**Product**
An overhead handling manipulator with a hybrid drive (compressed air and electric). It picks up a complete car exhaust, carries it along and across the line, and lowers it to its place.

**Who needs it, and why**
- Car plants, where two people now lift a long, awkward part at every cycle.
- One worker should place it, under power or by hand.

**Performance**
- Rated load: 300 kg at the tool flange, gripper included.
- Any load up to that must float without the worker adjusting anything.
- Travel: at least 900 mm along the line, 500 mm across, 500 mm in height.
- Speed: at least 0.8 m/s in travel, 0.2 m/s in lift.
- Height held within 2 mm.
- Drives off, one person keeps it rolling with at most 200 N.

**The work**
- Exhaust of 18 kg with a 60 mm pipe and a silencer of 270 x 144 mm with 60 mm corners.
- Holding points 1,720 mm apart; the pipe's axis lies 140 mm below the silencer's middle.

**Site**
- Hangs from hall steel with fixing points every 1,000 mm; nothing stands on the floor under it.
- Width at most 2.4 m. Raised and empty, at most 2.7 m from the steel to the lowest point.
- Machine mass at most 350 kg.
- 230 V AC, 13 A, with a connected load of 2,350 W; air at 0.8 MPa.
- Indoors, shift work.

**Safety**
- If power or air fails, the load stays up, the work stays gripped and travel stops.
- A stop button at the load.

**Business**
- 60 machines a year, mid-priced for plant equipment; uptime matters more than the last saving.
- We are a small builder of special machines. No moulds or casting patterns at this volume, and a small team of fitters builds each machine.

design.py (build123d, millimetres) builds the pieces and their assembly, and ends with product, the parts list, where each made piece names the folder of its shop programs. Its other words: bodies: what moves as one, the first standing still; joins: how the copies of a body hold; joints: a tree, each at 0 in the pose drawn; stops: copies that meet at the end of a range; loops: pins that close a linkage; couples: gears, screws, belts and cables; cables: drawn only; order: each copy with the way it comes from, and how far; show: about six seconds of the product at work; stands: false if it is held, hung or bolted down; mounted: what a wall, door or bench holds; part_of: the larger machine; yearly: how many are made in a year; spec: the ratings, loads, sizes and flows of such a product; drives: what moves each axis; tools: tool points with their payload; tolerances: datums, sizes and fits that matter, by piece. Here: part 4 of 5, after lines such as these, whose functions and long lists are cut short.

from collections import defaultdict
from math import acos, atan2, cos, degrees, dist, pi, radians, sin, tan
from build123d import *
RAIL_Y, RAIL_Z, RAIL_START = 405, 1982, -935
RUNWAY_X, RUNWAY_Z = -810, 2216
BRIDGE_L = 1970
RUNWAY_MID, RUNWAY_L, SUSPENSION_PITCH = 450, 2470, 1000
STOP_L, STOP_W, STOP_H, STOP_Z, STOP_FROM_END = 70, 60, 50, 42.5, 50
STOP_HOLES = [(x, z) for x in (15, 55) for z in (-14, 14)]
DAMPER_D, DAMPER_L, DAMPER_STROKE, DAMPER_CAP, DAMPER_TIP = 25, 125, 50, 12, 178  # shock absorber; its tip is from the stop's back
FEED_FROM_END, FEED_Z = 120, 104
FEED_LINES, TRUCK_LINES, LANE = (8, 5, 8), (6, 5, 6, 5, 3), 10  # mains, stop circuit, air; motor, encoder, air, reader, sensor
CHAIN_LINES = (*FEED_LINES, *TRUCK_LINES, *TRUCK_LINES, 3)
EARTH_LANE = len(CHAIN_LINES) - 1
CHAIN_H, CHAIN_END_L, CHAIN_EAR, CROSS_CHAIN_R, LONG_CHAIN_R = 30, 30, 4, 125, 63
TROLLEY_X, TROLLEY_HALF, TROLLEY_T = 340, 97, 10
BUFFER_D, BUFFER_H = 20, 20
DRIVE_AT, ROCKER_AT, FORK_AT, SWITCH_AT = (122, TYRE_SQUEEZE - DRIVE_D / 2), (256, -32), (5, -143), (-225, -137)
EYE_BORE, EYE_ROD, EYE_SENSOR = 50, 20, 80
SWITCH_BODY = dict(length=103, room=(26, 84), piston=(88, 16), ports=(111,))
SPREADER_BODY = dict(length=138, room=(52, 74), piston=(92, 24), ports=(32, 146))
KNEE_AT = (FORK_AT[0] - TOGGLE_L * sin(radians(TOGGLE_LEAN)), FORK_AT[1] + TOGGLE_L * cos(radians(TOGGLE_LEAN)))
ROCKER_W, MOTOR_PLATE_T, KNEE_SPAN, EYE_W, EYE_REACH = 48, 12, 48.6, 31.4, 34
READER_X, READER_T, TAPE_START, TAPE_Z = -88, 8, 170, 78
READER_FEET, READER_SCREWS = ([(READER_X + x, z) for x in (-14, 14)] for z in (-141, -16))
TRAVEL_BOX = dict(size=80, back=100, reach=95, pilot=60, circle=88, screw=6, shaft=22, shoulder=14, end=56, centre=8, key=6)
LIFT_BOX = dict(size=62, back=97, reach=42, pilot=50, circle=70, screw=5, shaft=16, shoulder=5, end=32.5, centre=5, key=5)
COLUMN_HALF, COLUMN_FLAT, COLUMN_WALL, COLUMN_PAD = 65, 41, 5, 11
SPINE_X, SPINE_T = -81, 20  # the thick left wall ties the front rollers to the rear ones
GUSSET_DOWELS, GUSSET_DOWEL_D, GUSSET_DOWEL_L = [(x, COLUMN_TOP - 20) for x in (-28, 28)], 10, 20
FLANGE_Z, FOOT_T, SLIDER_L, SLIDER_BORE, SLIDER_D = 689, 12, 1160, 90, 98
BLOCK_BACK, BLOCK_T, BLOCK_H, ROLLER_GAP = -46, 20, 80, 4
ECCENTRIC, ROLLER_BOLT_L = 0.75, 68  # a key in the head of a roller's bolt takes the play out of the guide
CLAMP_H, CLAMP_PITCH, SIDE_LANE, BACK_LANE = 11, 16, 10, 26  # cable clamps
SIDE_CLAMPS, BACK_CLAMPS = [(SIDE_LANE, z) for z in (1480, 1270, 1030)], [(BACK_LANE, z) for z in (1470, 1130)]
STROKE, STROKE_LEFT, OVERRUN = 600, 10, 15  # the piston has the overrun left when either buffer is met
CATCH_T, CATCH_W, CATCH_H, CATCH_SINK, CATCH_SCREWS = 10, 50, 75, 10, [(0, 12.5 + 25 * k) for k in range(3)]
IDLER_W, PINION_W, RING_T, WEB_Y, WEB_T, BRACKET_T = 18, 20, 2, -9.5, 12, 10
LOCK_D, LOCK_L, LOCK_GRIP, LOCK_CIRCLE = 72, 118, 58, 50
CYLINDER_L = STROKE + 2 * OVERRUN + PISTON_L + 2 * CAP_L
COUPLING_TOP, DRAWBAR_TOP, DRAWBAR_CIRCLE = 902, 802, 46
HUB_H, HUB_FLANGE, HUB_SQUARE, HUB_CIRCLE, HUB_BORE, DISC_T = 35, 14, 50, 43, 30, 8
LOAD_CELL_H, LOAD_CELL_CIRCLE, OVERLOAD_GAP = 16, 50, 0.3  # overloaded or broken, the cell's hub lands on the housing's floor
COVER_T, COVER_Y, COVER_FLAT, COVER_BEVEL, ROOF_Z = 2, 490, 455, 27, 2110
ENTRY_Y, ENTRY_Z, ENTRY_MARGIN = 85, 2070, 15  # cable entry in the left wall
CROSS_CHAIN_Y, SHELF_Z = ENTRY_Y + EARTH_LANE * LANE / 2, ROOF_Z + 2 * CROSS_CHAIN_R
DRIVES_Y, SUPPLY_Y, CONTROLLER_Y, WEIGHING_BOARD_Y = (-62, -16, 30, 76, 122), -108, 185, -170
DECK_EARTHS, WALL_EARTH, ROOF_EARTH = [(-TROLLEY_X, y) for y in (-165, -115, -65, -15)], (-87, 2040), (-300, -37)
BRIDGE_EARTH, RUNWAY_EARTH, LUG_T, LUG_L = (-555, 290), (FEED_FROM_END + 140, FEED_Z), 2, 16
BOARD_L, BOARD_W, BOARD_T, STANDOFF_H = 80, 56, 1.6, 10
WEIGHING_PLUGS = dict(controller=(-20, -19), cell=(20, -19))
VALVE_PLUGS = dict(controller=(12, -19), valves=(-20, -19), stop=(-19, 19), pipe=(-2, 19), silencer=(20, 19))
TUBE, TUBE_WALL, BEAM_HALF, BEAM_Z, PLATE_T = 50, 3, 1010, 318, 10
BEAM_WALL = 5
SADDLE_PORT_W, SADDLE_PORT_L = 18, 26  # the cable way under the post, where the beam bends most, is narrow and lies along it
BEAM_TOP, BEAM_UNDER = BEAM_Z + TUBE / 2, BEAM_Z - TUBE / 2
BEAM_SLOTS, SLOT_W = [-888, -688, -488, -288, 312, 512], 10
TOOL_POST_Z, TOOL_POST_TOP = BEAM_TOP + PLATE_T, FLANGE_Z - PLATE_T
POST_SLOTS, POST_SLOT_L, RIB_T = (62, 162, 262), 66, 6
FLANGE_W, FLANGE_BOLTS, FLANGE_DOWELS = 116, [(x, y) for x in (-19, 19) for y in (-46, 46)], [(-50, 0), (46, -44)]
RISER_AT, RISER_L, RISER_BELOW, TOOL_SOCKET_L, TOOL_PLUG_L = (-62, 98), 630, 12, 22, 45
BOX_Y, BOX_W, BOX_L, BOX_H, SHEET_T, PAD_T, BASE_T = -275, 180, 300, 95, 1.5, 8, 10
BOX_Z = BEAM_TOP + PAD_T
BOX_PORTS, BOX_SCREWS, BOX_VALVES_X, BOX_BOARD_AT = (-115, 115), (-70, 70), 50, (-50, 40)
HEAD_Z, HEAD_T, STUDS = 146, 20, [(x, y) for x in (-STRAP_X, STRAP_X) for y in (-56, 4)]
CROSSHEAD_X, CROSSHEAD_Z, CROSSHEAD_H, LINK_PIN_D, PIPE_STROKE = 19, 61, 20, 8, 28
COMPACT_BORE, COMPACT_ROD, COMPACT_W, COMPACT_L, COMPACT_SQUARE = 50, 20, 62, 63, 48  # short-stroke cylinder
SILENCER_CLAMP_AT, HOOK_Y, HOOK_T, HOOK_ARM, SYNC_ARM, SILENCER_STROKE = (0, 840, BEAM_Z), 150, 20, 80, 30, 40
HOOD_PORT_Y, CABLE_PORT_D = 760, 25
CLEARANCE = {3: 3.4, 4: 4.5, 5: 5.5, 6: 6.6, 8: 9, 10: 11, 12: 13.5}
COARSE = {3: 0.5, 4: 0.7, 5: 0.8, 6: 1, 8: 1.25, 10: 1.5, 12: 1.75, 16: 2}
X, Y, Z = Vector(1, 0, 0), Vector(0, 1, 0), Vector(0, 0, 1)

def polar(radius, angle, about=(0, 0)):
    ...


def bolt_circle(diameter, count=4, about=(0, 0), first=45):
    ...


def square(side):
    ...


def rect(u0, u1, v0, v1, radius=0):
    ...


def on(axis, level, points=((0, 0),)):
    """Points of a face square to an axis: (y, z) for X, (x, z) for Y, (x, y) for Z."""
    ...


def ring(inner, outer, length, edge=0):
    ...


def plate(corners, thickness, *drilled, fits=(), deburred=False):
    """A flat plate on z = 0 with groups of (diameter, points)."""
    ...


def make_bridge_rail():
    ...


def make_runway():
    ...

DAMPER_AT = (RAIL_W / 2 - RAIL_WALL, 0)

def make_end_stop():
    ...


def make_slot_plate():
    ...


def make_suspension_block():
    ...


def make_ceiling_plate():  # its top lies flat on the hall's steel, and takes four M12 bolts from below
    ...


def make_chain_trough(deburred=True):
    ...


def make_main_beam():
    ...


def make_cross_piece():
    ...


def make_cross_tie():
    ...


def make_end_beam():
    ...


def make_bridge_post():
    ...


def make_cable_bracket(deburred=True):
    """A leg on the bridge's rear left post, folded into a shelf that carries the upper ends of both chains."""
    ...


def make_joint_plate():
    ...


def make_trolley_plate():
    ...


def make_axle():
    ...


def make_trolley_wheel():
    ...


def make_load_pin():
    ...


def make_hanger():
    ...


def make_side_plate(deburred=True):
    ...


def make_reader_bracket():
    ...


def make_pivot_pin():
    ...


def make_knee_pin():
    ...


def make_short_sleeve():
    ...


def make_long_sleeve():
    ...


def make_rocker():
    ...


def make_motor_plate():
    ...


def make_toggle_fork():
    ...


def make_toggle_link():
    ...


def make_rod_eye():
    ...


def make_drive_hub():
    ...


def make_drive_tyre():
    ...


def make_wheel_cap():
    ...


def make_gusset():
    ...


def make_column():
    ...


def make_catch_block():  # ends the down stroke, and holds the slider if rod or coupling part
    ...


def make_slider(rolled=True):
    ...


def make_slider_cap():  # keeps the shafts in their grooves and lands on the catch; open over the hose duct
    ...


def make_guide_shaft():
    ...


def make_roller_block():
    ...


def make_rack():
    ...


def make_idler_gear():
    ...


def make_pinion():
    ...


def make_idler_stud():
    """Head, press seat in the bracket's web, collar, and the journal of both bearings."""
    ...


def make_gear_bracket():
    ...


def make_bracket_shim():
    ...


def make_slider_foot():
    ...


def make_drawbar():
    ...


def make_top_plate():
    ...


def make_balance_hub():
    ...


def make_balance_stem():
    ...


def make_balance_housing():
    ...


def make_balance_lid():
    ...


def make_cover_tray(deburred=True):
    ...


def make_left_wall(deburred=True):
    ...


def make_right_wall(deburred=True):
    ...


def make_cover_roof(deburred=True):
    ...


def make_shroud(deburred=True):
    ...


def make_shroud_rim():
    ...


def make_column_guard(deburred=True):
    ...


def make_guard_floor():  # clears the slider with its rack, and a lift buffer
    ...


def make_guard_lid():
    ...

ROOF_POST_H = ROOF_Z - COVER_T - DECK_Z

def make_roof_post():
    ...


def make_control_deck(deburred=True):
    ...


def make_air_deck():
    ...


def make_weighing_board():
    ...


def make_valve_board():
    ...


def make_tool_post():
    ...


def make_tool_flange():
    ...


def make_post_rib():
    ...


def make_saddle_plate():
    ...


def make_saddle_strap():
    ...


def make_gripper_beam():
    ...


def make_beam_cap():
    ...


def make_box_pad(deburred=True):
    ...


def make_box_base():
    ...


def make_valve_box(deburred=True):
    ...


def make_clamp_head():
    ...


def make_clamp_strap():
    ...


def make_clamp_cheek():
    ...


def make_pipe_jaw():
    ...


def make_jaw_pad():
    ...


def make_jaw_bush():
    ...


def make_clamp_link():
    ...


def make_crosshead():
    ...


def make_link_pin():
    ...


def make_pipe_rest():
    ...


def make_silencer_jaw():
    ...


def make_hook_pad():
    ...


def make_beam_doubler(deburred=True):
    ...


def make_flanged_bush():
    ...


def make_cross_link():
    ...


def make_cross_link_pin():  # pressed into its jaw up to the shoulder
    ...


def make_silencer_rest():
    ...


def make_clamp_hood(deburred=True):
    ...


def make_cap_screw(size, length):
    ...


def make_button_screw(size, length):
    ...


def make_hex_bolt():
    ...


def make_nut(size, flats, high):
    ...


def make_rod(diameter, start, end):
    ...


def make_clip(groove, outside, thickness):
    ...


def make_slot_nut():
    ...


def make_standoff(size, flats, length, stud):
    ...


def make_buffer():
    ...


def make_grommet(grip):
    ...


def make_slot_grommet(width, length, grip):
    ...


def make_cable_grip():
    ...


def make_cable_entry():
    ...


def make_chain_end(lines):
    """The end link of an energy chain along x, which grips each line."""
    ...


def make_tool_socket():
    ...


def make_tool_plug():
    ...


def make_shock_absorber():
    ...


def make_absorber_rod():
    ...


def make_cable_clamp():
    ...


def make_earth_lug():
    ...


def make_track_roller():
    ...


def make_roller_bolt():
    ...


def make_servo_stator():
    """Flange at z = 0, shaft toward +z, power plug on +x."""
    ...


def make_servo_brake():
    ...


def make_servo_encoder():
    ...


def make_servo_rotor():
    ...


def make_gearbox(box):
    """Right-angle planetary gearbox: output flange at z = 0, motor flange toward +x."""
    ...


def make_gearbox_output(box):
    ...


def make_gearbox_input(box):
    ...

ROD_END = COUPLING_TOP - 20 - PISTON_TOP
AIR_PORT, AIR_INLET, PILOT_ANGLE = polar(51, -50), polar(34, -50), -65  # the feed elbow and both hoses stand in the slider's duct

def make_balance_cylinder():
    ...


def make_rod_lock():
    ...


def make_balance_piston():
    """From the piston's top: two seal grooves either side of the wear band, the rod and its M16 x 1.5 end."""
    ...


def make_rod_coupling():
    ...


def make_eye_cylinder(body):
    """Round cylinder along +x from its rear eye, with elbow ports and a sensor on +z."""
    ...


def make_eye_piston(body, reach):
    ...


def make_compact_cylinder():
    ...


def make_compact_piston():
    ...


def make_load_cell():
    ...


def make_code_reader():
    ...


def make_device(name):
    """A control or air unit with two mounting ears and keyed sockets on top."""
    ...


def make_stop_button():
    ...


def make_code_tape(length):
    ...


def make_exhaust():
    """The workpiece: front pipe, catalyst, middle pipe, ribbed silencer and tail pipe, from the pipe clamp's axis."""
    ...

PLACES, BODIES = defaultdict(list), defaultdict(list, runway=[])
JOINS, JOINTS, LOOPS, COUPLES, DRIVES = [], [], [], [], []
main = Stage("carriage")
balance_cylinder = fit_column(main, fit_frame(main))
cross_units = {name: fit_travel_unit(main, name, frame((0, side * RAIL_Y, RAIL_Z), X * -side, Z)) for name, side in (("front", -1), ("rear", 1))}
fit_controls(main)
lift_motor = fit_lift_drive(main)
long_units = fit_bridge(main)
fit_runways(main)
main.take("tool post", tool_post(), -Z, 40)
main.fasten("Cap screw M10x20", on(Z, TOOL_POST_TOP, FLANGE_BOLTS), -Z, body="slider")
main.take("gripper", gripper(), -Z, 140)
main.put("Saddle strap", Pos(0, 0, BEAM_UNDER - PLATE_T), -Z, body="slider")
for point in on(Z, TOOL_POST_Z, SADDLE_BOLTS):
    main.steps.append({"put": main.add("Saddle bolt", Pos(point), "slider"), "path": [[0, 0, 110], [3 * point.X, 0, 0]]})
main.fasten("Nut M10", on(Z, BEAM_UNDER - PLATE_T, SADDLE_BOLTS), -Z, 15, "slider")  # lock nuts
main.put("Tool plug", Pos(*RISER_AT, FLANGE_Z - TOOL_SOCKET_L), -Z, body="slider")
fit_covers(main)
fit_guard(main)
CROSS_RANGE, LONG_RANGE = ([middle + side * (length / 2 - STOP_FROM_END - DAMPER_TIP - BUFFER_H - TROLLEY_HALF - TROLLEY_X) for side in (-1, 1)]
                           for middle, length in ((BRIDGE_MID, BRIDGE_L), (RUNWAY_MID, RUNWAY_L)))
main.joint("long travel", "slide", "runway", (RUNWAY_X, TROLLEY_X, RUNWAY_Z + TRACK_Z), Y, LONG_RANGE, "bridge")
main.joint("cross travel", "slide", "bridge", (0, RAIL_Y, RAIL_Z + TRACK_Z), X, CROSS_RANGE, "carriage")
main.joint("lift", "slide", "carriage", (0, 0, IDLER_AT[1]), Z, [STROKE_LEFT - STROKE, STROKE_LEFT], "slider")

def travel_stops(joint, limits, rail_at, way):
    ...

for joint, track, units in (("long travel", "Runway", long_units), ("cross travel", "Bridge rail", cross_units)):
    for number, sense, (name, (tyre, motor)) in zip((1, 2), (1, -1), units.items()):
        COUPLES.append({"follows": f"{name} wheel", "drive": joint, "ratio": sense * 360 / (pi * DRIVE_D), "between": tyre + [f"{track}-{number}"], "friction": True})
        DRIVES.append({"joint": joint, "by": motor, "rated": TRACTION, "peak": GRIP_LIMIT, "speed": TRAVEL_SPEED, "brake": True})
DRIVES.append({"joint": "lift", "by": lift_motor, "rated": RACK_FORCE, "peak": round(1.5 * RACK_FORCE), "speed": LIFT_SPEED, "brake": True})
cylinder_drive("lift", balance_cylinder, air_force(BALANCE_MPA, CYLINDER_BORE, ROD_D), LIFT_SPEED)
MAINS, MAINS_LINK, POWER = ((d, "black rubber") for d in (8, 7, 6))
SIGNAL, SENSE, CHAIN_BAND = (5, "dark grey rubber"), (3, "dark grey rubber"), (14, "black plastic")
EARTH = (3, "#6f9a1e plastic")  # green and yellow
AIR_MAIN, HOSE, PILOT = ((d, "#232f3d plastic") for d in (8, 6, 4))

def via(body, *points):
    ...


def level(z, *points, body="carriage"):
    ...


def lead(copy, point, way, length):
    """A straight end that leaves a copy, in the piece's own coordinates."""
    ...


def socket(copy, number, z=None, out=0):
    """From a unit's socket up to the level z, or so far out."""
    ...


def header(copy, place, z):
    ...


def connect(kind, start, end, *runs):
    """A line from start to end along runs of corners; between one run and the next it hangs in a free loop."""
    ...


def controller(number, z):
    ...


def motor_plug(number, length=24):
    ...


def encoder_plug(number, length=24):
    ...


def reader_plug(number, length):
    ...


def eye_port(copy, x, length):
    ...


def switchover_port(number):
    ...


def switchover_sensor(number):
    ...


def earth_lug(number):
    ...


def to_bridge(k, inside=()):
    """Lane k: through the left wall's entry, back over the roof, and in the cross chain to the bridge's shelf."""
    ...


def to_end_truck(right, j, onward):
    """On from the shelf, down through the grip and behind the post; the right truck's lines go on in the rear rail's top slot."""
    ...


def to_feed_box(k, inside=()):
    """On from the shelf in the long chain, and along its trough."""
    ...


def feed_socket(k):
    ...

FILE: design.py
def to_tool_socket(side, z, inside=()):
    """Down the column, hanging free from its last clamp to the riser's mouth."""
    (x, y), lane, aside, wall = RISER_AT, SIDE_LANE + side * CLAMP_PITCH / 2, 4 * side, SPINE_X - CLAMP_H / 2
    over, under = FLANGE_Z - RISER_BELOW + RISER_L + 24, SIDE_CLAMPS[-1][1] - 25 + 6 * side
    column = level(z, *inside, (-105, lane)) + via("carriage", (-105, lane, 1700), (wall, lane, 1600), (wall, lane, under), (wall - 4, lane + 10, under - 16))
    return column, via("slider", (x - 40 + aside, y + 22 + aside, under - 16), *((x - 44 + aside, y + 32 + aside, z) for z in (under, over)), (x + aside, y, over))


def to_valve_box(side):
    """From the tool plug through the post's middle slot, and through post and beam."""
    aside = 4 * side
    post = level(TOOL_POST_Z + POST_SLOTS[1] + 10 * side, (-48, 0), (aside, 0), body="slider")
    return post + via("slider", (aside, 0, BEAM_Z), *((aside, BOX_Y + BOX_PORTS[1] + 6, z) for z in (BEAM_Z, BOX_RUN + 9)))


def into_beam(port, x, y, z):
    """From the valve box down through one of its ports, and along the beam's floor."""
    return via("slider", (x, BOX_Y + BOX_PORTS[port] + y, z), (x, BOX_Y + BOX_PORTS[port] + y, BEAM_RUN))


BOX_RUN, BEAM_RUN, SHELF_RUN = BOX_Z + 76, BEAM_Z - 14, SHELF_Z + CHAIN_H / 2
for piece, lines, way in (("Cross chain end", CHAIN_LINES, (1, 1)), ("Long chain end", FEED_LINES, (-1, 1))):
    for side in (-1, 1):
        first, second = (lead(f"{piece}-{n + 1}", (0, way[n] * side * (len(lines) * LANE / 2 + 9), CHAIN_H / 2), X * way[n], CHAIN_END_L / 2) for n in (0, 1))
        connect(CHAIN_BAND, first, second, [], [])
# Supply, stop circuit, and the chains of mains and bus from drive to drive
connect(MAINS, socket("Power supply-1", 0, 2086), feed_socket(0), *to_feed_box(0, level(2086, (-275, ENTRY_Y))))
connect(SIGNAL, controller(14, 2096), feed_socket(1), *to_feed_box(1, level(2096, (-250, ENTRY_Y + LANE))))
connect(MAINS_LINK, socket("Power supply-1", 1, 2054), socket("Servo drive-1", 0, 2054))
connect(SIGNAL, socket("Power supply-1", 2, 2060), controller(2, 2060))
connect(SIGNAL, controller(0, 2052), socket("Servo drive-5", 5, 2052))
for n in range(1, len(DRIVES_Y)):
    connect(MAINS_LINK, socket(f"Servo drive-{n}", 1, 2054), socket(f"Servo drive-{n + 1}", 0, 2054))
    connect(SIGNAL, socket(f"Servo drive-{n}", 5, 2052), socket(f"Servo drive-{n + 1}", 4, 2052))
# Earth: deck, bridge, runway, cover and roof
connect(EARTH, socket("Power supply-1", 3, 2020), earth_lug(1), level(2020, (-186, -137), (-TROLLEY_X, -137)))
carriage, shelf = to_bridge(EARTH_LANE, level(1990, (-TROLLEY_X, 13), (-336, ENTRY_Y + EARTH_LANE * LANE)))
connect(EARTH, earth_lug(4), earth_lug(5), carriage, shelf + level(SHELF_RUN, (BRIDGE_EARTH[0], ENTRY_Y + EARTH_LANE * LANE), body="bridge"))
connect(EARTH, socket("Feed box-1", 3, out=14), earth_lug(6), via("runway", (-708, earth_lug(6)[-1][1].Y, RUNWAY_Z + FEED_Z)))
connect(EARTH, earth_lug(2), earth_lug(7), level(1975, (-TROLLEY_X, WALL_EARTH[0])))
connect(EARTH, earth_lug(3), earth_lug(8), level(ROOF_Z - COVER_T - LUG_T, (-TROLLEY_X, ROOF_EARTH[1])))
# Motors with their brakes, and encoders: front, rear, lift
connect(POWER, socket("Servo drive-1", 3, 2050), motor_plug(1), level(2050, (-150, -90)) + level(2002, (-105, -160)))
connect(SIGNAL, socket("Servo drive-1", 7, 2058), encoder_plug(1), level(2058, (-130, -80)) + level(2002, (-125, -205)))
connect(POWER, socket("Servo drive-2", 3, 2060), motor_plug(2), level(2060, (-70, -25)) + level(2002, (20, 170)))
connect(SIGNAL, socket("Servo drive-2", 7, 2060), encoder_plug(2), level(2060, (-80, -7), (-30, 140)) + level(2002, (70, 242)))
for kind, number, plug, side in ((POWER, 3, motor_plug(3, 38), 1), (SIGNAL, 7, encoder_plug(3, 52), -1)):
    x, y, wall = BACK_LANE + side * CLAMP_PITCH / 2, 53 + 5 * side, COLUMN_HALF + CLAMP_H / 2
    connect(kind, socket("Servo drive-3", number, 2050 + 2 * (number - 3)), plug, level(2050 + 2 * (number - 3), (-112, y))
            + via("carriage", (-112, y, 1640), (-50, wall, 1555 + x), (x, wall, 1530 + x), (x, wall, 1100)))
# Left and right end truck: motor, encoder, air, reader and sensor
LEFT_WAYS = [(), (), ((-965, -20, 2252), (-965, -150, 2252), (-900, -150, 2156)), (), ((-925, -164, 2268), (-890, -164, 2160))]
RIGHT_WAYS = [((1061, 200, 2236),), ((1069, 220, 2244),), ((1010, 150, 2156),), ((1085, 220, 2260),), ((1000, 164, 2164),)]
for n, ways, (valve, reader, sensor) in ((0, LEFT_WAYS, (2, 1, 4)), (1, RIGHT_WAYS, (7, 13, 12))):
    ends = [(POWER, socket(f"Servo drive-{4 + n}", 3, 2070), motor_plug(4 + n)), (SIGNAL, socket(f"Servo drive-{4 + n}", 7, 2070), encoder_plug(4 + n, 32)),
            (HOSE, socket("Valve terminal-1", valve, 2098), switchover_port(3 + n)), (SIGNAL, controller(reader, 2058), reader_plug(3 + n, 22)),
            (SENSE, controller(sensor, 2058), switchover_sensor(3 + n))]
    for j, (line, onward) in enumerate(zip(ends, ways)):
        connect(*line, *to_end_truck(n, j, onward))
# Code readers, and the sensors that tell whether a wheel is engaged
connect(SIGNAL, controller(3, 2034), reader_plug(1, 70), level(2034, (-150, 150), (-150, -40)) + level(2020, (-150, -170)))
connect(SIGNAL, controller(10, 2044), reader_plug(2, 70), level(2044, (-100, 215)))
connect(SENSE, controller(7, 2028), switchover_sensor(1), level(2028, (-140, 168), (-140, -40)) + level(2000, (-162, -215)) + level(1924, (-164, -330)))
connect(SENSE, controller(11, 2034), switchover_sensor(2), level(2034, (-90, 194), (125, 230)) + level(1924, (164, 335)))
# Weighing, and the valves on the carriage
connect(SENSE, lead("Load cell-1", (-36, 0, LOAD_CELL_H / 2), -X, 64), header("Weighing board-1", WEIGHING_PLUGS["cell"], 1975), level(1958, (-100, -140)))
connect(SIGNAL, header("Weighing board-1", WEIGHING_PLUGS["controller"], 2084), controller(5, 2084), level(2084, (-240, -130), (-240, 140)))
connect(SIGNAL, controller(8, 2060), socket("Pressure regulator-1", 2, 2060), level(2060, (-250, 228), (100, 180)))
connect(SIGNAL, controller(9, 2052), socket("Valve terminal-1", 4, 2052), level(2052, (-215, 203), (100, 168)))
# Air: feed, filter, reservoir, then regulator and balance cylinder, or valves, rod lock and switchover cylinders
connect(AIR_MAIN, socket("Air filter-1", 0, 2094), feed_socket(2), *to_feed_box(2, level(2094, (-200, 130))))
connect(AIR_MAIN, socket("Air filter-1", 3, 2032), socket("Air reservoir-1", 3, 2032))
connect(AIR_MAIN, socket("Air reservoir-1", 2, 2042), socket("Pressure regulator-1", 3, 2042))
connect(HOSE, socket("Air reservoir-1", 1, 2026), socket("Valve terminal-1", 6, 2026))
connect(AIR_MAIN, socket("Pressure regulator-1", 0, 2022), lead("Balance cylinder-1", (*AIR_PORT, 32 - CYLINDER_L), Z, CYLINDER_L - 12),
        level(2022, (120, 30)) + level(1910, (120, AIR_PORT[1])))
connect(PILOT, socket("Valve terminal-1", 0, 2000), lead("Rod lock-1", (*polar(LOCK_D / 2, PILOT_ANGLE), LOCK_L / 2), Vector(*polar(1, PILOT_ANGLE)), 13.5),
        level(2000, (104, 120)) + level(1920, (104, -54), polar(LOCK_D / 2 + 13.5, PILOT_ANGLE)))
connect(HOSE, socket("Valve terminal-1", 1, 2034), switchover_port(1), level(2034, (80, 100), (-80, 90)) + level(1998, (-80, -110), (-144, -190)) + level(1920, (-144, -325)))
connect(HOSE, socket("Valve terminal-1", 5, 2014), switchover_port(2), level(2014, (189, 190), (189, 285)) + level(1920, (146, 330)))
# Gripper
valves = [socket("Clamp valve terminal-1", number, BOX_RUN + 9 * (number < 4)) for number in range(8)]
plugs = {name: header("Valve board-1", place, BOX_RUN + 9 * (name == "controller") - 10 * (name == "valves")) for name, place in VALVE_PLUGS.items()}
for kind, side, start, inside, end in ((HOSE, 1, socket("Air reservoir-1", 0, 2044), [(-60, 130)], valves[3]), (POWER, -1, controller(6, 2044), [(-132, 176), (-132, 60)], plugs["controller"])):
    connect(kind, start, lead("Tool socket-1", (4 * side, 0, TOOL_SOCKET_L - RISER_BELOW - 2), Z, 30), *to_tool_socket(side, 2044, inside))
    connect(kind, lead("Tool plug-1", (4 * side, 0, -TOOL_PLUG_L), -Z, 36 - 10 * side), end, to_valve_box(side))
connect(SIGNAL, plugs["valves"], valves[5])
connect(SIGNAL, plugs["stop"], lead("Stop button-1", (0, 0, -42), -Z, 28))
for k, side in enumerate((-1, 1)):
    exit_y = BEAM_SLOTS[0] + 32 - 4 * side
    connect(HOSE, valves[4 - 4 * k], lead("Pipe clamp cylinder-1", (-COMPACT_W / 2 - 8, 0, (-12, 10 - COMPACT_L)[k]), -X, 22 + 8 * k), into_beam(0, 4 * side, -4, BOX_RUN + 9 * k)
            + via("slider", (4 * side, -700, BEAM_RUN), (4 * side, exit_y, BEAM_Z), (-COMPACT_W / 2 - 30 - 8 * k, exit_y, BEAM_Z)))
    connect(HOSE, valves[7 - k], eye_port("Silencer clamp cylinder-1", SPREADER_BODY["ports"][k], 36 - 8 * k), into_beam(1, -4 * side, -5, BOX_RUN)
            + via("slider", (-4 * side, HOOD_PORT_Y, BEAM_RUN), (-4 * side, HOOD_PORT_Y, BEAM_TOP + 14 + 8 * k), (-33, HOOD_PORT_Y + 45, BEAM_TOP + 14 + 8 * k)))
connect(SENSE, plugs["pipe"], lead("Pipe clamp cylinder-1", (-COMPACT_W / 2, 14, -30), -X, 23),
        into_beam(0, -7, 4, BOX_RUN) + via("slider", (-12, -700, BEAM_RUN), (-10, BEAM_SLOTS[0] + 44, BEAM_Z), (-54, BEAM_SLOTS[0] + 44, BEAM_Z)))
connect(SENSE, plugs["silencer"], eye_port("Silencer clamp cylinder-1", EYE_SENSOR, 24),
        into_beam(1, -9.5, 0, BOX_RUN) + via("slider", (-9.5, HOOD_PORT_Y, BEAM_RUN), (-9.5, HOOD_PORT_Y, BEAM_TOP + 26), (-44, HOOD_PORT_Y + 30, BEAM_TOP + 26)))


def copies(piece, shape):
    return [place * shape for place in PLACES[piece]]


if __name__ == "__main__":
    assembly = Compound(children=[
        *copies("Runway", make_runway()),  # Runway
        *copies("Bridge rail", make_bridge_rail()),  # Bridge rail
        *copies("End stop", make_end_stop()),  # End stop
        *copies("Slot plate", make_slot_plate()),  # Slot plate
        *copies("Suspension block", make_suspension_block()),  # Suspension block
        *copies("Ceiling plate", make_ceiling_plate()),  # Ceiling plate
        *copies("Chain trough", make_chain_trough()),  # Chain trough
        *copies("Bridge post", make_bridge_post()),  # Bridge post
        *copies("Cross tie", make_cross_tie()),  # Cross tie
        *copies("Main beam", make_main_beam()),  # Main beam
        *copies("Cross piece", make_cross_piece()),  # Cross piece
        *copies("End beam", make_end_beam()),  # End beam
        *copies("Joint plate", make_joint_plate()),  # Joint plate
        *copies("Cable bracket", make_cable_bracket()),  # Cable bracket
        *copies("Trolley plate", make_trolley_plate()),  # Trolley plate
        *copies("Axle", make_axle()),  # Axle
        *copies("Trolley wheel", make_trolley_wheel()),  # Trolley wheel
        *copies("Load pin", make_load_pin()),  # Load pin
        *copies("Hanger", make_hanger()),  # Hanger
        *copies("Side plate", make_side_plate()),  # Side plate
        *copies("Reader bracket", make_reader_bracket()),  # Reader bracket
        *copies("Pivot pin", make_pivot_pin()),  # Pivot pin
        *copies("Knee pin", make_knee_pin()),  # Knee pin
        *copies("Short sleeve", make_short_sleeve()),  # Short sleeve
        *copies("Long sleeve", make_long_sleeve()),  # Long sleeve
        *copies("Rocker", make_rocker()),  # Rocker
        *copies("Motor plate", make_motor_plate()),  # Motor plate
        *copies("Toggle fork", make_toggle_fork()),  # Toggle fork
        *copies("Toggle link", make_toggle_link()),  # Toggle link
        *copies("Rod eye", make_rod_eye()),  # Rod eye
        *copies("Drive hub", make_drive_hub()),  # Drive hub
        *copies("Drive tyre", make_drive_tyre()),  # Drive tyre
        *copies("Wheel cap", make_wheel_cap()),  # Wheel cap
        *copies("Gusset", make_gusset()),  # Gusset
        *copies("Column", make_column()),  # Column
        *copies("Catch block", make_catch_block()),  # Catch block
        *copies("Slider", make_slider()),  # Slider
        *copies("Slider cap", make_slider_cap()),  # Slider cap
        *copies("Guide shaft", make_guide_shaft()),  # Guide shaft
        *copies("Roller block", make_roller_block()),  # Roller block
        *copies("Rack", make_rack()),  # Rack
        *copies("Idler gear", make_idler_gear()),  # Idler gear
        *copies("Pinion", make_pinion()),  # Pinion
        *copies("Idler stud", make_idler_stud()),  # Idler stud
        *copies("Gear bracket", make_gear_bracket()),  # Gear bracket
        *copies("Bracket shim", make_bracket_shim()),  # Bracket shim
        *copies("Slider foot", make_slider_foot()),  # Slider foot
        *copies("Drawbar", make_drawbar()),  # Drawbar
        *copies("Top plate", make_top_plate()),  # Top plate
        *copies("Balance hub", make_balance_hub()),  # Balance hub
        *copies("Balance stem", make_balance_stem()),  # Balance stem
        *copies("Balance housing", make_balance_housing()),  # Balance housing
        *copies("Balance lid", make_balance_lid()),  # Balance lid
        *copies("Cover tray", make_cover_tray()),  # Cover tray
        *copies("Left wall", make_left_wall()),  # Left wall
        *copies("Right wall", make_right_wall()),  # Right wall
        *copies("Cover roof", make_cover_roof()),  # Cover roof
        *copies("Shroud", make_shroud()),  # Shroud
        *copies("Shroud rim", make_shroud_rim()),  # Shroud rim
        *copies("Column guard", make_column_guard()),  # Column guard
        *copies("Guard floor", make_guard_floor()),  # Guard floor
        *copies("Guard lid", make_guard_lid()),  # Guard lid
        *copies("Roof post", make_roof_post()),  # Roof post
        *copies("Control deck", make_control_deck()),  # Control deck
        *copies("Air deck", make_air_deck()),  # Air deck
        *copies("Weighing board", make_weighing_board()),  # Weighing board
        *copies("Valve board", make_valve_board()),  # Valve board
        *copies("Tool post", make_tool_post()),  # Tool post
        *copies("Tool flange", make_tool_flange()),  # Tool flange
        *copies("Post rib", make_post_rib()),  # Post rib
        *copies("Saddle plate", make_saddle_plate()),  # Saddle plate
        *copies("Saddle strap", make_saddle_strap()),  # Saddle strap
        *copies("Gripper beam", make_gripper_beam()),  # Gripper beam
        *copies("Beam cap", make_beam_cap()),  # Beam cap
        *copies("Box pad", make_box_pad()),  # Box pad
        *copies("Box base", make_box_base()),  # Box base
        *copies("Valve box", make_valve_box()),  # Valve box
        *copies("Clamp head", make_clamp_head()),  # Clamp head
        *copies("Clamp strap", make_clamp_strap()),  # Clamp strap
        *copies("Clamp cheek", make_clamp_cheek()),  # Clamp cheek
        *copies("Pipe jaw", make_pipe_jaw()),  # Pipe jaw
        *copies("Jaw pad", make_jaw_pad()),  # Jaw pad
        *copies("Jaw bush", make_jaw_bush()),  # Jaw bush
        *copies("Clamp link", make_clamp_link()),  # Clamp link
        *copies("Crosshead", make_crosshead()),  # Crosshead
        *copies("Link pin", make_link_pin()),  # Link pin
        *copies("Pipe rest", make_pipe_rest()),  # Pipe rest
        *copies("Silencer jaw", make_silencer_jaw()),  # Silencer jaw
        *copies("Hook pad", make_hook_pad()),  # Hook pad
        *copies("Beam doubler", make_beam_doubler()),  # Beam doubler
        *copies("Flanged bush", make_flanged_bush()),  # Flanged bush
        *copies("Cross link", make_cross_link()),  # Cross link
        *copies("Cross link pin", make_cross_link_pin()),  # Cross link pin
        *copies("Silencer rest", make_silencer_rest()),  # Silencer rest
        *copies("Clamp hood", make_clamp_hood()),  # Clamp hood
        *copies("Servo stator", make_servo_stator()),  # Servo stator
        *copies("Servo rotor", make_servo_rotor()),  # Servo rotor
        *copies("Servo brake", make_servo_brake()),  # Servo brake
        *copies("Servo encoder", make_servo_encoder()),  # Servo encoder
        *copies("Travel gearbox", make_gearbox(TRAVEL_BOX)),  # Travel gearbox
        *copies("Travel gearbox output", make_gearbox_output(TRAVEL_BOX)),  # Travel gearbox output
        *copies("Travel gearbox input", make_gearbox_input(TRAVEL_BOX)),  # Travel gearbox input
        *copies("Lift gearbox", make_gearbox(LIFT_BOX)),  # Lift gearbox
        *copies("Lift gearbox output", make_gearbox_output(LIFT_BOX)),  # Lift gearbox output
        *copies("Lift gearbox input", make_gearbox_input(LIFT_BOX)),  # Lift gearbox input
        *copies("Balance cylinder", make_balance_cylinder()),  # Balance cylinder
        *copies("Balance piston", make_balance_piston()),  # Balance piston
        *copies("Rod lock", make_rod_lock()),  # Rod lock
        *copies("Rod coupling", make_rod_coupling()),  # Rod coupling
        *copies("Switchover cylinder", make_eye_cylinder(SWITCH_BODY)),  # Switchover cylinder
        *copies("Switchover piston", make_eye_piston(SWITCH_BODY, dist(SWITCH_AT, KNEE_AT))),  # Switchover piston
        *copies("Silencer clamp cylinder", make_eye_cylinder(SPREADER_BODY)),  # Silencer clamp cylinder
        *copies("Silencer clamp piston", make_eye_piston(SPREADER_BODY, 2 * HOOK_Y)),  # Silencer clamp piston
        *copies("Pipe clamp cylinder", make_compact_cylinder()),  # Pipe clamp cylinder
        *copies("Pipe clamp piston", make_compact_piston()),  # Pipe clamp piston
        *copies("Track roller", make_track_roller()),  # Track roller
        *copies("Roller bolt", make_roller_bolt()),  # Roller bolt
        *copies("Roller spacer", ring(10.5, 17, ROLLER_GAP)),  # Roller spacer
        *copies("Bearing 6001", ring(12, 28, 8)),  # Bearing 6001
        *copies("Guide bearing", ring(6, 19, 6)),  # Guide bearing
        *copies("Idler bearing inner ring", ring(12, 17.1, 8)),  # Idler bearing inner ring
        *copies("Idler bearing outer ring", ring(17.7, 28, 8)),  # Idler bearing outer ring
        *copies("Support ring", ring(12, 17, RING_T)),  # Support ring
        *copies("Pinion washer", ring(CLEARANCE[5], 22, 3)),  # Pinion washer
        *copies("Stud washer", ring(CLEARANCE[6], 22, 3)),  # Stud washer
        *copies("Buffer", make_buffer()),  # Buffer
        *copies("Catch pad", plate(rect(0, CATCH_T - 1, -CATCH_W / 2, CATCH_W / 2), BUFFER_H)),  # Catch pad
        *copies("Shock absorber", make_shock_absorber()),  # Shock absorber
        *copies("Shock absorber rod", make_absorber_rod()),  # Shock absorber rod
        *copies("Absorber nut", make_nut(DAMPER_D, 32, 8)),  # Absorber nut
        *copies("Load cell", make_load_cell()),  # Load cell
        *copies("Code reader", make_code_reader()),  # Code reader
        *copies("Bridge code tape", make_code_tape(BRIDGE_L - 2 * TAPE_START)),  # Bridge code tape
        *copies("Runway code tape", make_code_tape(RUNWAY_L - 2 * TAPE_START)),  # Runway code tape
        *copies("Servo drive", make_device("Servo drive")),  # Servo drive
        *copies("Power supply", make_device("Power supply")),  # Power supply
        *copies("Safety controller", make_device("Safety controller")),  # Safety controller
        *copies("Pressure regulator", make_device("Pressure regulator")),  # Pressure regulator
        *copies("Valve terminal", make_device("Valve terminal")),  # Valve terminal
        *copies("Clamp valve terminal", make_device("Clamp valve terminal")),  # Clamp valve terminal
        *copies("Air reservoir", make_device("Air reservoir")),  # Air reservoir
        *copies("Air filter", make_device("Air filter")),  # Air filter
        *copies("Feed box", make_device("Feed box")),  # Feed box
        *copies("Cable riser", ring(17, 20, RISER_L)),  # Cable riser
        *copies("Conduit nut", make_nut(20, 24, 4)),  # Conduit nut
        *copies("Tool socket", make_tool_socket()),  # Tool socket
        *copies("Tool plug", make_tool_plug()),  # Tool plug
        *copies("Grommet", make_grommet(BEAM_WALL)),  # Grommet
        *copies("Long grommet", make_grommet(BASE_T + PAD_T + BEAM_WALL)),  # Long grommet
        *copies("Slot grommet", make_slot_grommet(SLOT_W, POST_SLOT_L, TUBE_WALL)),  # Slot grommet
        *copies("Saddle grommet", make_slot_grommet(SADDLE_PORT_W, SADDLE_PORT_L, BEAM_WALL)),  # Saddle grommet
        *copies("Cable grip", make_cable_grip()),  # Cable grip
        *copies("Cable entry", make_cable_entry()),  # Cable entry
        *copies("Cross chain end", make_chain_end(CHAIN_LINES)),  # Cross chain end
        *copies("Long chain end", make_chain_end(FEED_LINES)),  # Long chain end
        *copies("Cable clamp", make_cable_clamp()),  # Cable clamp
        *copies("Earth lug", make_earth_lug()),  # Earth lug
        *copies("Stop button", make_stop_button()),  # Stop button
        *copies("Button nut", make_nut(22, 27, 5)),  # Button nut
        *copies("Exhaust", make_exhaust()),  # Exhaust
        *copies("Slot nut", make_slot_nut()),  # Slot nut
        *copies("Board standoff", make_standoff(3, 5.5, STANDOFF_H, 5)),  # Board standoff
        *copies("Hood standoff", make_standoff(6, 10, 35, 7)),  # Hood standoff
        *copies("Guide dowel", make_rod(6, 0, 40)),  # Guide dowel
        *copies("Flange dowel", make_rod(8, 0, 20)),  # Flange dowel
        *copies("Rack dowel", make_rod(4, 0, 30)),  # Rack dowel
        *copies("Block dowel", make_rod(6, 0, 30)),  # Block dowel
        *copies("Gusset dowel", make_rod(GUSSET_DOWEL_D, 0, GUSSET_DOWEL_L)),  # Gusset dowel
        *copies("Axle clip", make_clip(9, 18.5, 1.1)),  # Axle clip
        *copies("Load pin clip", make_clip(12, 23, 1.3)),  # Load pin clip
        *copies("Link pin clip", make_clip(7, 14, 0.9)),  # Link pin clip
        *copies("Clamp stud", make_rod(10, -100, 0)),  # Clamp stud
        *copies("Post stud", make_rod(8, -30, 0)),  # Post stud
        *copies("Washer M10", ring(10.5, 20, 2)),  # Washer M10
        *copies("Nut M4", make_nut(4, 7, 3.2)),  # Nut M4
        *copies("Thin nut M16", make_nut(16, 24, 8)),  # Thin nut M16
        *copies("Nut M10", make_nut(10, 16, 8.4)),  # Nut M10
        *copies("Roller nut", make_nut(10, 16, 8.4)),  # Roller nut
        *copies("Nut M5", make_nut(5, 8, 4.7)),  # Nut M5
        *copies("Saddle bolt", make_hex_bolt()),  # Saddle bolt
        *copies("Button screw M4x8", make_button_screw(4, 8)),  # Button screw M4x8
        *copies("Button screw M4x12", make_button_screw(4, 12)),  # Button screw M4x12
        *copies("Button screw M4x16", make_button_screw(4, 16)),  # Button screw M4x16
        *copies("Button screw M6x16", make_button_screw(6, 16)),  # Button screw M6x16
        *copies("Button screw M6x20", make_button_screw(6, 20)),  # Button screw M6x20
        *copies("Button screw M6x30", make_button_screw(6, 30)),  # Button screw M6x30
        *copies("Button screw M8x12", make_button_screw(8, 12)),  # Button screw M8x12
        *copies("Button screw M8x16", make_button_screw(8, 16)),  # Button screw M8x16
        *copies("Button screw M8x20", make_button_screw(8, 20)),  # Button screw M8x20
        *copies("Button screw M8x30", make_button_screw(8, 30)),  # Button screw M8x30
        *copies("Cap screw M3x8", make_cap_screw(3, 8)),  # Cap screw M3x8
        *copies("Cap screw M4x20", make_cap_screw(4, 20)),  # Cap screw M4x20
        *copies("Cap screw M4x30", make_cap_screw(4, 30)),  # Cap screw M4x30
        *copies("Cap screw M5x16", make_cap_screw(5, 16)),  # Cap screw M5x16
        *copies("Cap screw M5x35", make_cap_screw(5, 35)),  # Cap screw M5x35
        *copies("Cap screw M5x70", make_cap_screw(5, 70)),  # Cap screw M5x70
        *copies("Cap screw M6x20", make_cap_screw(6, 20)),  # Cap screw M6x20
        *copies("Cap screw M6x80", make_cap_screw(6, 80)),  # Cap screw M6x80
        *copies("Cap screw M8x20", make_cap_screw(8, 20)),  # Cap screw M8x20
        *copies("Cap screw M8x22", make_cap_screw(8, 22)),  # Cap screw M8x22
        *copies("Cap screw M8x30", make_cap_screw(8, 30)),  # Cap screw M8x30
        *copies("Cap screw M8x45", make_cap_screw(8, 45)),  # Cap screw M8x45
        *copies("Cap screw M8x65", make_cap_screw(8, 65)),  # Cap screw M8x65
        *copies("Cap screw M10x20", make_cap_screw(10, 20)),  # Cap screw M10x20
        *copies("Cap screw M10x30", make_cap_screw(10, 30)),  # Cap screw M10x30
        *copies("Cap screw M10x100", make_cap_screw(10, 100)),  # Cap screw M10x100
    ])


def made(folder, material, finish, **words):
    return {"folder": folder, "material": material, "finish": finish, **words}


def bought(name, grams=None, finish=None, **words):
    return {key: value for key, value in {"bought": name, "grams": grams, "finish": finish, **words}.items() if value}


def threads(size, points, way, length, male=False, pitch=None):
    return [{"male": male, "d": size, "pitch": pitch or COARSE[size], "from": list(Vector(p)), "to": list(Vector(p) + way * length)} for p in points]


def gearbox_threads(box):
    return threads(box["screw"], on(Z, 0, bolt_circle(box["circle"])), -Z, 15.5) + threads(5, on(X, box["reach"], bolt_circle(70, about=(0, -box["back"]))), -X, 12)


def standoff_threads(size, length, stud):
    return threads(size, on(Z, 0), -Z, stud, True) + threads(size, on(Z, length), -Z, 0.8 * length)


def travel(along, across):
    return {"long travel": along, "cross travel": across}


ALUMINIUM, EXTRUSION, COVER_SHEET = "aluminium 6061-T6", "aluminium 6063-T6", "aluminium 5052-H32"
MILD, STRUCTURAL = "mild steel S235", "structural steel S355"
C45, ALLOY, DC01, ACETAL, BRONZE = "steel C45", "alloy steel 42CrMo4", "steel DC01", "acetal (POM)", "phosphor bronze"
BRIGHT, GREY, ZINC, BLACK, BRASS = "aluminium", "#737578 anodised", "zinc steel", "blackened steel", "#9a8c62 brass"
YELLOW, WHITE, PAD, MOTOR, CASE = "#f2d410 paint", "white plastic", "black plastic", "black paint", "dark grey plastic"
SERVO = "AC servo motor 450 W, 60 mm frame, 3000 rpm, with 24 V brake 1.5 N m and absolute encoder"
TRAVEL_GEARBOX = "right-angle planetary gearbox 80, 15:1, clamping hub, output on tapered rollers for 4 kN radial"
LIFT_GEARBOX = "right-angle planetary gearbox 62, 30:1, 55 N m, clamping hub, output on tapered rollers for 3 kN radial"
BALANCER = "low-friction round air cylinder built to order, bore 80, rod 20, stroke 630, 8 bar"
SWITCHER = "spring-applied air cylinder, bore 50, stroke 18, pushes with 750 N and draws back at 5.5 bar, rear eye, M16 x 1.5 rod end, position sensor"
SPREADER = "air cylinder, bore 50, stroke 50, rear eye, extended rod with M16 x 1.5 end, position sensor"
COMPACT = "short-stroke air cylinder, bore 50, stroke 35, rod 20 tapped M10, position sensor"
DAMPER = "hydraulic shock absorber M25 x 1.5, stroke 50, 200 J"
OPEN, SHUT = {"pipe clamp": PIPE_STROKE, "silencer clamp": SILENCER_STROKE}, {"pipe clamp": 0, "silencer clamp": 0}

product = {
    "name": "Hybrid drive handling manipulator",
    "yearly": 60,
    "pieces": {
        "Runway": made("runway", EXTRUSION, GREY),
        "Bridge rail": made("bridge_rail", EXTRUSION, GREY),
        "End stop": made("end_stop", ALUMINIUM, BRIGHT, threads=threads(DAMPER_D, on(X, 0, [DAMPER_AT]), X, STOP_L, pitch=1.5) + threads(8, on(Y, 0, STOP_HOLES), Y, 19)),
        "Slot plate": made("slot_plate", MILD, ZINC),
        "Suspension block": made("suspension_block", ALUMINIUM, BRIGHT),
        "Ceiling plate": made("ceiling_plate", MILD, ZINC),
        "Chain trough": made("chain_trough", COVER_SHEET, GREY),
        "Bridge post": made("bridge_post", EXTRUSION, BRIGHT),
        "Cross tie": made("cross_tie", EXTRUSION, BRIGHT),
        "Main beam": made("main_beam", EXTRUSION, BRIGHT),
        "Cross piece": made("cross_piece", EXTRUSION, BRIGHT),
        "End beam": made("end_beam", EXTRUSION, BRIGHT),
        "Joint plate": made("joint_plate", ALUMINIUM, BRIGHT),
        "Cable bracket": made("cable_bracket", COVER_SHEET, GREY),
        "Trolley plate": made("trolley_plate", MILD, ZINC),
        "Axle": made("axle", C45, ZINC),
        "Trolley wheel": made("trolley_wheel", ACETAL, WHITE),
        "Load pin": made("load_pin", C45, ZINC),
        "Hanger": made("hanger", ALUMINIUM, BRIGHT),
        "Side plate": made("side_plate", ALUMINIUM, BRIGHT),
        "Reader bracket": made("reader_bracket", ALUMINIUM, GREY),
        "Pivot pin": made("pivot_pin", C45, ZINC),
        "Knee pin": made("knee_pin", C45, ZINC),
        "Short sleeve": made("short_sleeve", ACETAL, WHITE),
        "Long sleeve": made("long_sleeve", ACETAL, WHITE),
        "Rocker": made("rocker", ALUMINIUM, BRIGHT),
        "Motor plate": made("motor_plate", ALUMINIUM, BRIGHT),
        "Toggle fork": made("toggle_fork", ALUMINIUM, BRIGHT),
        "Toggle link": made("toggle_link", ALUMINIUM, BRIGHT),
        "Rod eye": made("rod_eye", C45, ZINC),
        "Drive hub": made("drive_hub", ALUMINIUM, BRIGHT),
        "Drive tyre": made("drive_tyre", "TPU", "#c9c6c0 plastic"),  # cast polyurethane
        "Wheel cap": made("wheel_cap", MILD, BRASS),
        "Gusset": made("gusset", ALUMINIUM, BRIGHT),
        "Column": made("column", EXTRUSION, BRIGHT),
        "Catch block": made("catch_block", MILD, ZINC),
        "Slider": made("slider", EXTRUSION, GREY, set=True),
        "Slider cap": made("slider_cap", STRUCTURAL, ZINC),
        "Guide shaft": made("guide_shaft", "hardened shaft steel", "chrome"),
        "Roller block": made("roller_block", ALUMINIUM, BRIGHT),
        "Rack": made("rack", C45, BLACK),
        "Idler gear": made("idler_gear", ALLOY, BRASS),
        "Pinion": made("pinion", ALLOY, BRASS),
        "Idler stud": made("idler_stud", ALLOY, ZINC),
        "Gear bracket": made("gear_bracket", ALUMINIUM, "black anodised"),
        "Bracket shim": made("bracket_shim", "stainless steel 304", "stainless steel"),
        "Slider foot": made("slider_foot", MILD, ZINC, threads=threads(20, on(Z, 0, [RISER_AT]), Z, FOOT_T, pitch=1.5) + threads(10, on(Z, 0, FLANGE_BOLTS), Z, FOOT_T)),
        "Drawbar": made("drawbar", C45, ZINC),
        "Top plate": made("top_plate", ALUMINIUM, BRIGHT),
        "Balance hub": made("balance_hub", C45, ZINC),
        "Balance stem": made("balance_stem", ALLOY, BLACK),
        "Balance housing": made("balance_housing", ALUMINIUM, BRIGHT),
        "Balance lid": made("balance_lid", COVER_SHEET, BRIGHT),
        "Cover tray": made("cover_tray", COVER_SHEET, GREY),
        "Left wall": made("left_wall", COVER_SHEET, GREY),
        "Right wall": made("right_wall", COVER_SHEET, GREY),
        "Cover roof": made("cover_roof", COVER_SHEET, GREY),
        "Shroud": made("shroud", COVER_SHEET, GREY),
        "Shroud rim": made("shroud_rim", COVER_SHEET, GREY),
        "Column guard": made("column_guard", COVER_SHEET, GREY),
        "Guard floor": made("guard_floor", COVER_SHEET, GREY),
        "Guard lid": made("guard_lid", COVER_SHEET, GREY),
        "Roof post": made("roof_post", ALUMINIUM, BRIGHT, threads=threads(8, on(Z, 0), Z, 17) + threads(8, on(Z, ROOF_POST_H), -Z, 17)),
        "Control deck": made("control_deck", ALUMINIUM, BRIGHT),
        "Air deck": made("air_deck", ALUMINIUM, BRIGHT),
        "Weighing board": made("weighing_board", "FR4", "green plastic"),
        "Valve board": made("valve_board", "FR4", "green plastic"),
        "Tool post": made("tool_post", STRUCTURAL, YELLOW),
        "Tool flange": made("tool_flange", MILD, YELLOW),
        "Post rib": made("post_rib", MILD, YELLOW),
        "Saddle plate": made("saddle_plate", MILD, YELLOW),
        "Saddle strap": made("saddle_strap", MILD, YELLOW),
        "Gripper beam": made("gripper_beam", STRUCTURAL, YELLOW),
        "Beam cap": made("beam_cap", MILD, YELLOW),
        "Box pad": made("box_pad", MILD, YELLOW),
        "Box base": made("box_base", ALUMINIUM, BRIGHT),
        "Valve box": made("valve_box", DC01, YELLOW),

        "Clamp head": made("clamp_head", MILD, YELLOW, threads=threads(10, on(Z, 0, STUDS), Z, HEAD_T) + threads(6, on(Z, 0, square(COMPACT_SQUARE)), Z, HEAD_T)),
        "Clamp strap": made("clamp_strap", MILD, YELLOW),
        "Clamp cheek": made("clamp_cheek", MILD, YELLOW),
        "Pipe jaw": made("pipe_jaw", MILD, YELLOW),
        "Jaw pad": made("jaw_pad", ACETAL, PAD),
        "Jaw bush": made("jaw_bush", BRONZE, "bronze"),
        "Clamp link": made("clamp_link", BRONZE, "bronze"),
        "Crosshead": made("crosshead", C45, BLACK),
        "Link pin": made("link_pin", C45, ZINC),
        "Pipe rest": made("pipe_rest", ACETAL, PAD),
        "Silencer jaw": made("silencer_jaw", MILD, YELLOW),
        "Hook pad": made("hook_pad", "rubber EPDM", "black rubber"),
        "Beam doubler": made("beam_doubler", MILD, YELLOW),
        "Flanged bush": made("flanged_bush", BRONZE, "bronze"),
        "Cross link": made("cross_link", BRONZE, "bronze"),
        "Cross link pin": made("cross_link_pin", C45, ZINC),
        "Silencer rest": made("silencer_rest", ACETAL, PAD),
        "Clamp hood": made("clamp_hood", DC01, YELLOW),
        "Servo stator": bought(SERVO, 950, MOTOR),
        "Servo rotor": bought(SERVO, 400, "steel"),
        "Servo brake": bought(SERVO, 400, MOTOR),
        "Servo encoder": bought(SERVO, 100, MOTOR),
        "Travel gearbox": bought(TRAVEL_GEARBOX, 3200, MOTOR, threads=gearbox_threads(TRAVEL_BOX)),
        "Travel gearbox output": bought(TRAVEL_GEARBOX, 1000, "steel", threads=threads(TRAVEL_BOX["centre"], on(Z, TRAVEL_BOX["end"]), -Z, 16)),
        "Travel gearbox input": bought(TRAVEL_GEARBOX, 300, "steel"),
        "Lift gearbox": bought(LIFT_GEARBOX, 1300, MOTOR, threads=gearbox_threads(LIFT_BOX)),
        "Lift gearbox output": bought(LIFT_GEARBOX, 500, "steel", threads=threads(LIFT_BOX["centre"], on(Z, LIFT_BOX["end"]), -Z, 16)),
        "Lift gearbox input": bought(LIFT_GEARBOX, 100, "steel"),
        "Balance cylinder": bought(BALANCER, 2300, GREY, threads=threads(6, on(Z, 0, square(HUB_SQUARE)), -Z, 16) + threads(5, on(Z, -CYLINDER_L, bolt_circle(LOCK_CIRCLE)), Z, 15)),
        "Balance piston": bought(BALANCER, 2700, "chrome", threads=threads(16, on(Z, ROD_END), Z, 34, True, 1.5)),
        "Rod lock": bought("spring-applied rod lock for a 20 mm rod, 5 kN, air released", 2000, BLACK),
        "Rod coupling": bought("floating rod coupling M16 x 1.5, 10 kN", 620, "chrome",
                               threads=threads(16, on(Z, COUPLING_TOP - DRAWBAR_TOP), -Z, 24, pitch=1.5) + threads(16, on(Z, 0), -Z, 22, True, 1.5)),
        "Switchover cylinder": bought(SWITCHER, 680, BRIGHT),
        "Switchover piston": bought(SWITCHER, 270, "chrome", threads=threads(16, on(X, dist(SWITCH_AT, KNEE_AT) - EYE_REACH), X, 15, True, 1.5)),
        "Silencer clamp cylinder": bought(SPREADER, 650, BRIGHT),
        "Silencer clamp piston": bought(SPREADER, 520, "chrome", threads=threads(16, on(X, 2 * HOOK_Y - EYE_REACH), X, 15, True, 1.5)),
        "Pipe clamp cylinder": bought(COMPACT, 400, BRIGHT),
        "Pipe clamp piston": bought(COMPACT, 190, "chrome", threads=threads(10, on(Z, CROSSHEAD_Z + CROSSHEAD_H / 2 - HEAD_Z), Z, 15)),
        "Track roller": bought("grooved track roller LFR5201-10, sealed ball bearing", 80, "steel"),
        "Roller bolt": bought("eccentric bolt for a 12 mm track roller, M10 x 68, hexagon socket", 55, BLACK, threads=threads(10, on(Z, -ROLLER_BOLT_L), Z, 20, True)),
        "Roller spacer": bought("distance ring 10.5 x 17 x 4", 4, "steel"),
        "Bearing 6001": bought("BEARING 6001"),
        "Guide bearing": bought("BEARING 626"),
        "Idler bearing inner ring": bought("BEARING 6001"),
        "Idler bearing outer ring": bought("BEARING 6001"),
        "Support ring": bought("support ring DIN 988 12 x 17 x 2", 2, "steel"),
        "Pinion washer": bought("shaft end washer 5.5 x 22 x 3", 8, ZINC),
        "Stud washer": bought("shaft end washer 6.6 x 22 x 3", 8, ZINC),
        "Buffer": bought("polyurethane rubber buffer 20 x 20, 90 Shore A, with M5 stud", 12, "black rubber", threads=threads(5, on(Z, 0), -Z, 10, True)),
        "Catch pad": bought("polyurethane rubber buffer strip 50 x 9 x 20, 90 Shore A", 11, "black rubber"),
        "Shock absorber": bought(DAMPER, 320, BLACK, threads=threads(DAMPER_D, on(Z, 0), -Z, DAMPER_L, True, 1.5)),
        "Shock absorber rod": bought(DAMPER, 60, "chrome"),
        "Absorber nut": bought("lock nut M25 x 1.5", 25, BLACK, threads=threads(DAMPER_D, on(Z, 0), Z, 8, pitch=1.5)),
        "Load cell": bought("ring load cell 10 kN, 350 ohm, 2 mV/V", 260, "stainless steel"),
        "Code reader": bought("optical code tape reader, absolute position sensor 24 V 3 W", 220, WHITE, threads=threads(6, on(Y, 0, READER_SCREWS), Y, 13)),
        "Bridge code tape": bought("self-adhesive position code tape, 1630 long", 12, WHITE),
        "Runway code tape": bought("self-adhesive position code tape, 2130 long", 16, WHITE),
        "Servo drive": bought("servo drive 230 V 450 W, 9 A peak, with safe torque off, brake output and a built-in 100 ohm braking resistor", 700, CASE),
        "Power supply": bought("power supply 230 V 3000 W: mains filter, 13 A fuse, contactor for the drives, and a 24 V 5 A output", 500, CASE),
        "Safety controller": bought("motion and safety controller 24 V 15 W, with two-channel inputs for stops and guard, and a radio link to the line", 550, CASE),
        "Pressure regulator": bought("proportional pressure regulator G1/4 with pressure sensor and blocking valve, 24 V 4 W", 450, CASE),
        "Valve terminal": bought("valve terminal with 6 bar regulator, five 3/2 solenoid valves that vent when off, 24 V 4 W", 420, CASE),
        "Clamp valve terminal": bought("valve terminal with 6 bar regulator, two 5/2 solenoid valves with pilot check valves, 24 V 4 W", 420, CASE),
        "Air reservoir": bought("air reservoir 0.3 l, 16 bar", 400, GREY),
        "Air filter": bought("air service unit G1/4: 40 um filter, check valve", 380, CASE),
        "Feed box": bought("feed box with sockets for mains, stop circuit and air", 400, CASE),
        "Cable riser": bought("steel conduit 20 x 630, one end threaded M20 x 1.5", 420, ZINC, threads=threads(20, on(Z, 0), Z, 34, True, 1.5)),
        "Conduit nut": bought("conduit lock nut M20 x 1.5", 6, ZINC, threads=threads(20, on(Z, 0), Z, 4, pitch=1.5)),
        "Tool socket": bought("keyed hybrid socket connector, 12 contacts and a self-closing 6 mm air coupling", 70, BRIGHT,
                              threads=threads(20, on(Z, TOOL_SOCKET_L), -Z, RISER_BELOW + 2, pitch=1.5) + threads(26, on(Z, 0), -Z, 12, True, 1.5)),
        "Tool plug": bought("keyed hybrid plug connector with coupling ring, 12 contacts and a 6 mm air nipple", 60, BRIGHT, threads=threads(26, on(Z, 0), -Z, 14, pitch=1.5)),
        "Grommet": bought("rubber grommet for a 25 hole in a 5 wall", 2, "black rubber"),
        "Long grommet": bought("rubber sleeve grommet for a 25 hole, 23 long", 4, "black rubber"),
        "Slot grommet": bought("rubber grommet for a 10 x 66 slot in a 3 wall", 2, "black rubber"),
        "Saddle grommet": bought("rubber grommet for an 18 x 26 slot in a 5 wall", 2, "black rubber"),
        "Cable grip": bought("split rubber grommet and strain relief for ten cables", 18, "black rubber"),
        "Cable entry": bought("split rubber slide-in grommet and strain relief for fourteen cables", 150, "black rubber"),
        "Cross chain end": bought("end link with strain relief, and half of an energy chain 140 x 25, radius 125, 1020 long", 650, "black plastic"),
        "Long chain end": bought("end link with strain relief, and half of an energy chain 30 x 25, radius 63, 820 long", 280, "black plastic"),
        "Cable clamp": bought("twin cable clamp for lines of 5 to 6 mm", 4, "black plastic"),
        "Earth lug": bought("earth ring terminal M4, 2.5 mm2, with a serrated washer that bites through anodising", 2, ZINC),
        "Stop button": bought("emergency stop button 22 mm, two contacts", 60, "red plastic", threads=threads(22, on(Z, 0), -Z, 42, True, 1)),
        "Button nut": bought("panel nut M22 x 1", 5, "black plastic", threads=threads(22, on(Z, 0), Z, 5, pitch=1)),
        "Exhaust": bought("car exhaust with catalyst and silencer", 18000, "chrome", prop=True),
        "Slot nut": bought("heavy slot nut 8 M8", 18, ZINC, threads=threads(8, on(Z, -1), -Z, 9)),
        "Board standoff": bought("hexagon standoff M3 x 10, male and female", 2, "brass", threads=standoff_threads(3, STANDOFF_H, 5)),
        "Hood standoff": bought("hexagon standoff M6 x 35, male and female", 19, ZINC, threads=standoff_threads(6, 35, 7)),
        "Guide dowel": bought("ISO2338 6x40"),
        "Flange dowel": bought("ISO2338 8x20"),
        "Rack dowel": bought("ISO2338 4x30"),
        "Block dowel": bought("ISO2338 6x30"),
        "Gusset dowel": bought("ISO2338 10x20"),
        "Axle clip": bought("DIN6799 9"),
        "Load pin clip": bought("DIN6799 12"),
        "Link pin clip": bought("DIN6799 7"),
        "Clamp stud": bought("ROD M10x100", finish=YELLOW),
        "Post stud": bought("ROD M8x30"),
        "Washer M10": bought("ISO7089 M10"),
        "Nut M4": bought("ISO4032 M4"),
        "Thin nut M16": bought("ISO4035 M16x1.5"),
        "Nut M10": bought("ISO4032 M10", finish=YELLOW),
        "Roller nut": bought("ISO4032 M10"),
        "Nut M5": bought("ISO4032 M5"),
        "Saddle bolt": bought("ISO4017 M10x80", finish=YELLOW),
        "Button screw M4x8": bought("ISO7380 M4x8", finish=ZINC),
        "Button screw M4x12": bought("ISO7380 M4x12", finish=ZINC),
        "Button screw M4x16": bought("ISO7380 M4x16", finish=ZINC),
        "Button screw M6x16": bought("ISO7380 M6x16", finish=ZINC),
        "Button screw M6x20": bought("ISO7380 M6x20", finish=ZINC),
        "Button screw M6x30": bought("ISO7380 M6x30", finish=ZINC),
        "Button screw M8x12": bought("ISO7380 M8x12", finish=ZINC),
        "Button screw M8x16": bought("ISO7380 M8x16", finish=ZINC),
        "Button screw M8x20": bought("ISO7380 M8x20", finish=ZINC),
        "Button screw M8x30": bought("ISO7380 M8x30", finish=ZINC),
        "Cap screw M3x8": bought("ISO4762 M3x8", finish=ZINC),
        "Cap screw M4x20": bought("ISO4762 M4x20", finish=ZINC),
        "Cap screw M4x30": bought("ISO4762 M4x30", finish=ZINC),
        "Cap screw M5x16": bought("ISO4762 M5x16", finish=ZINC),
        "Cap screw M5x35": bought("ISO4762 M5x35", finish=ZINC),
        "Cap screw M5x70": bought("ISO4762 M5x70", finish=ZINC),
        "Cap screw M6x20": bought("ISO4762 M6x20", finish=ZINC),
        "Cap screw M6x80": bought("ISO4762 M6x80", finish=ZINC),
        "Cap screw M8x20": bought("ISO4762 M8x20", finish=ZINC),
        "Cap screw M8x22": bought("ISO4762 M8x22", finish=ZINC),
        "Cap screw M8x30": bought("ISO4762 M8x30", finish=ZINC),
        "Cap screw M8x45": bought("ISO4762 M8x45", finish=ZINC),
        "Cap screw M8x65": bought("ISO4762 M8x65", finish=ZINC),
        "Cap screw M10x20": bought("ISO4762 M10x20", finish=ZINC),
        "Cap screw M10x30": bought("ISO4762 M10x30", finish=ZINC),
        "Cap screw M10x100": bought("ISO4762 M10x100", finish=ZINC),
    },
    "bodies": BODIES,
    # Screws and nuts go in with medium thread locker, earth screws dry; pressed dowels, axles and bushes get retaining compound.
    "joins": JOINS,
    "joints": JOINTS,
    "stops": [{"joint": "lift", "at": STROKE_LEFT, "between": ["Slider foot-1", "Buffer-1"]},
              {"joint": "lift", "at": STROKE_LEFT - STROKE, "between": ["Slider cap-1", "Catch pad-1"]},
              *travel_stops("cross travel", CROSS_RANGE, (0, RAIL_Y, RAIL_Z), X), *travel_stops("long travel", LONG_RANGE, (RUNWAY_X, 0, RUNWAY_Z), Y)],
    "loops": LOOPS,
    "couples": COUPLES,
    "drives": DRIVES,
    # The rating holds at the flange; this gripper is made for the 18 kg exhaust. Its jaws reach under the work, and each clamp
    # bears its half of the rating: the pipe clamp 178 kg without friction, the silencer clamp 180 kg with 0.4 on its rubber pads.
    "tools": [{"on": "Tool flange-1", "at": [0, 0, TOOL_POST_TOP], "payload_kg": 300}],
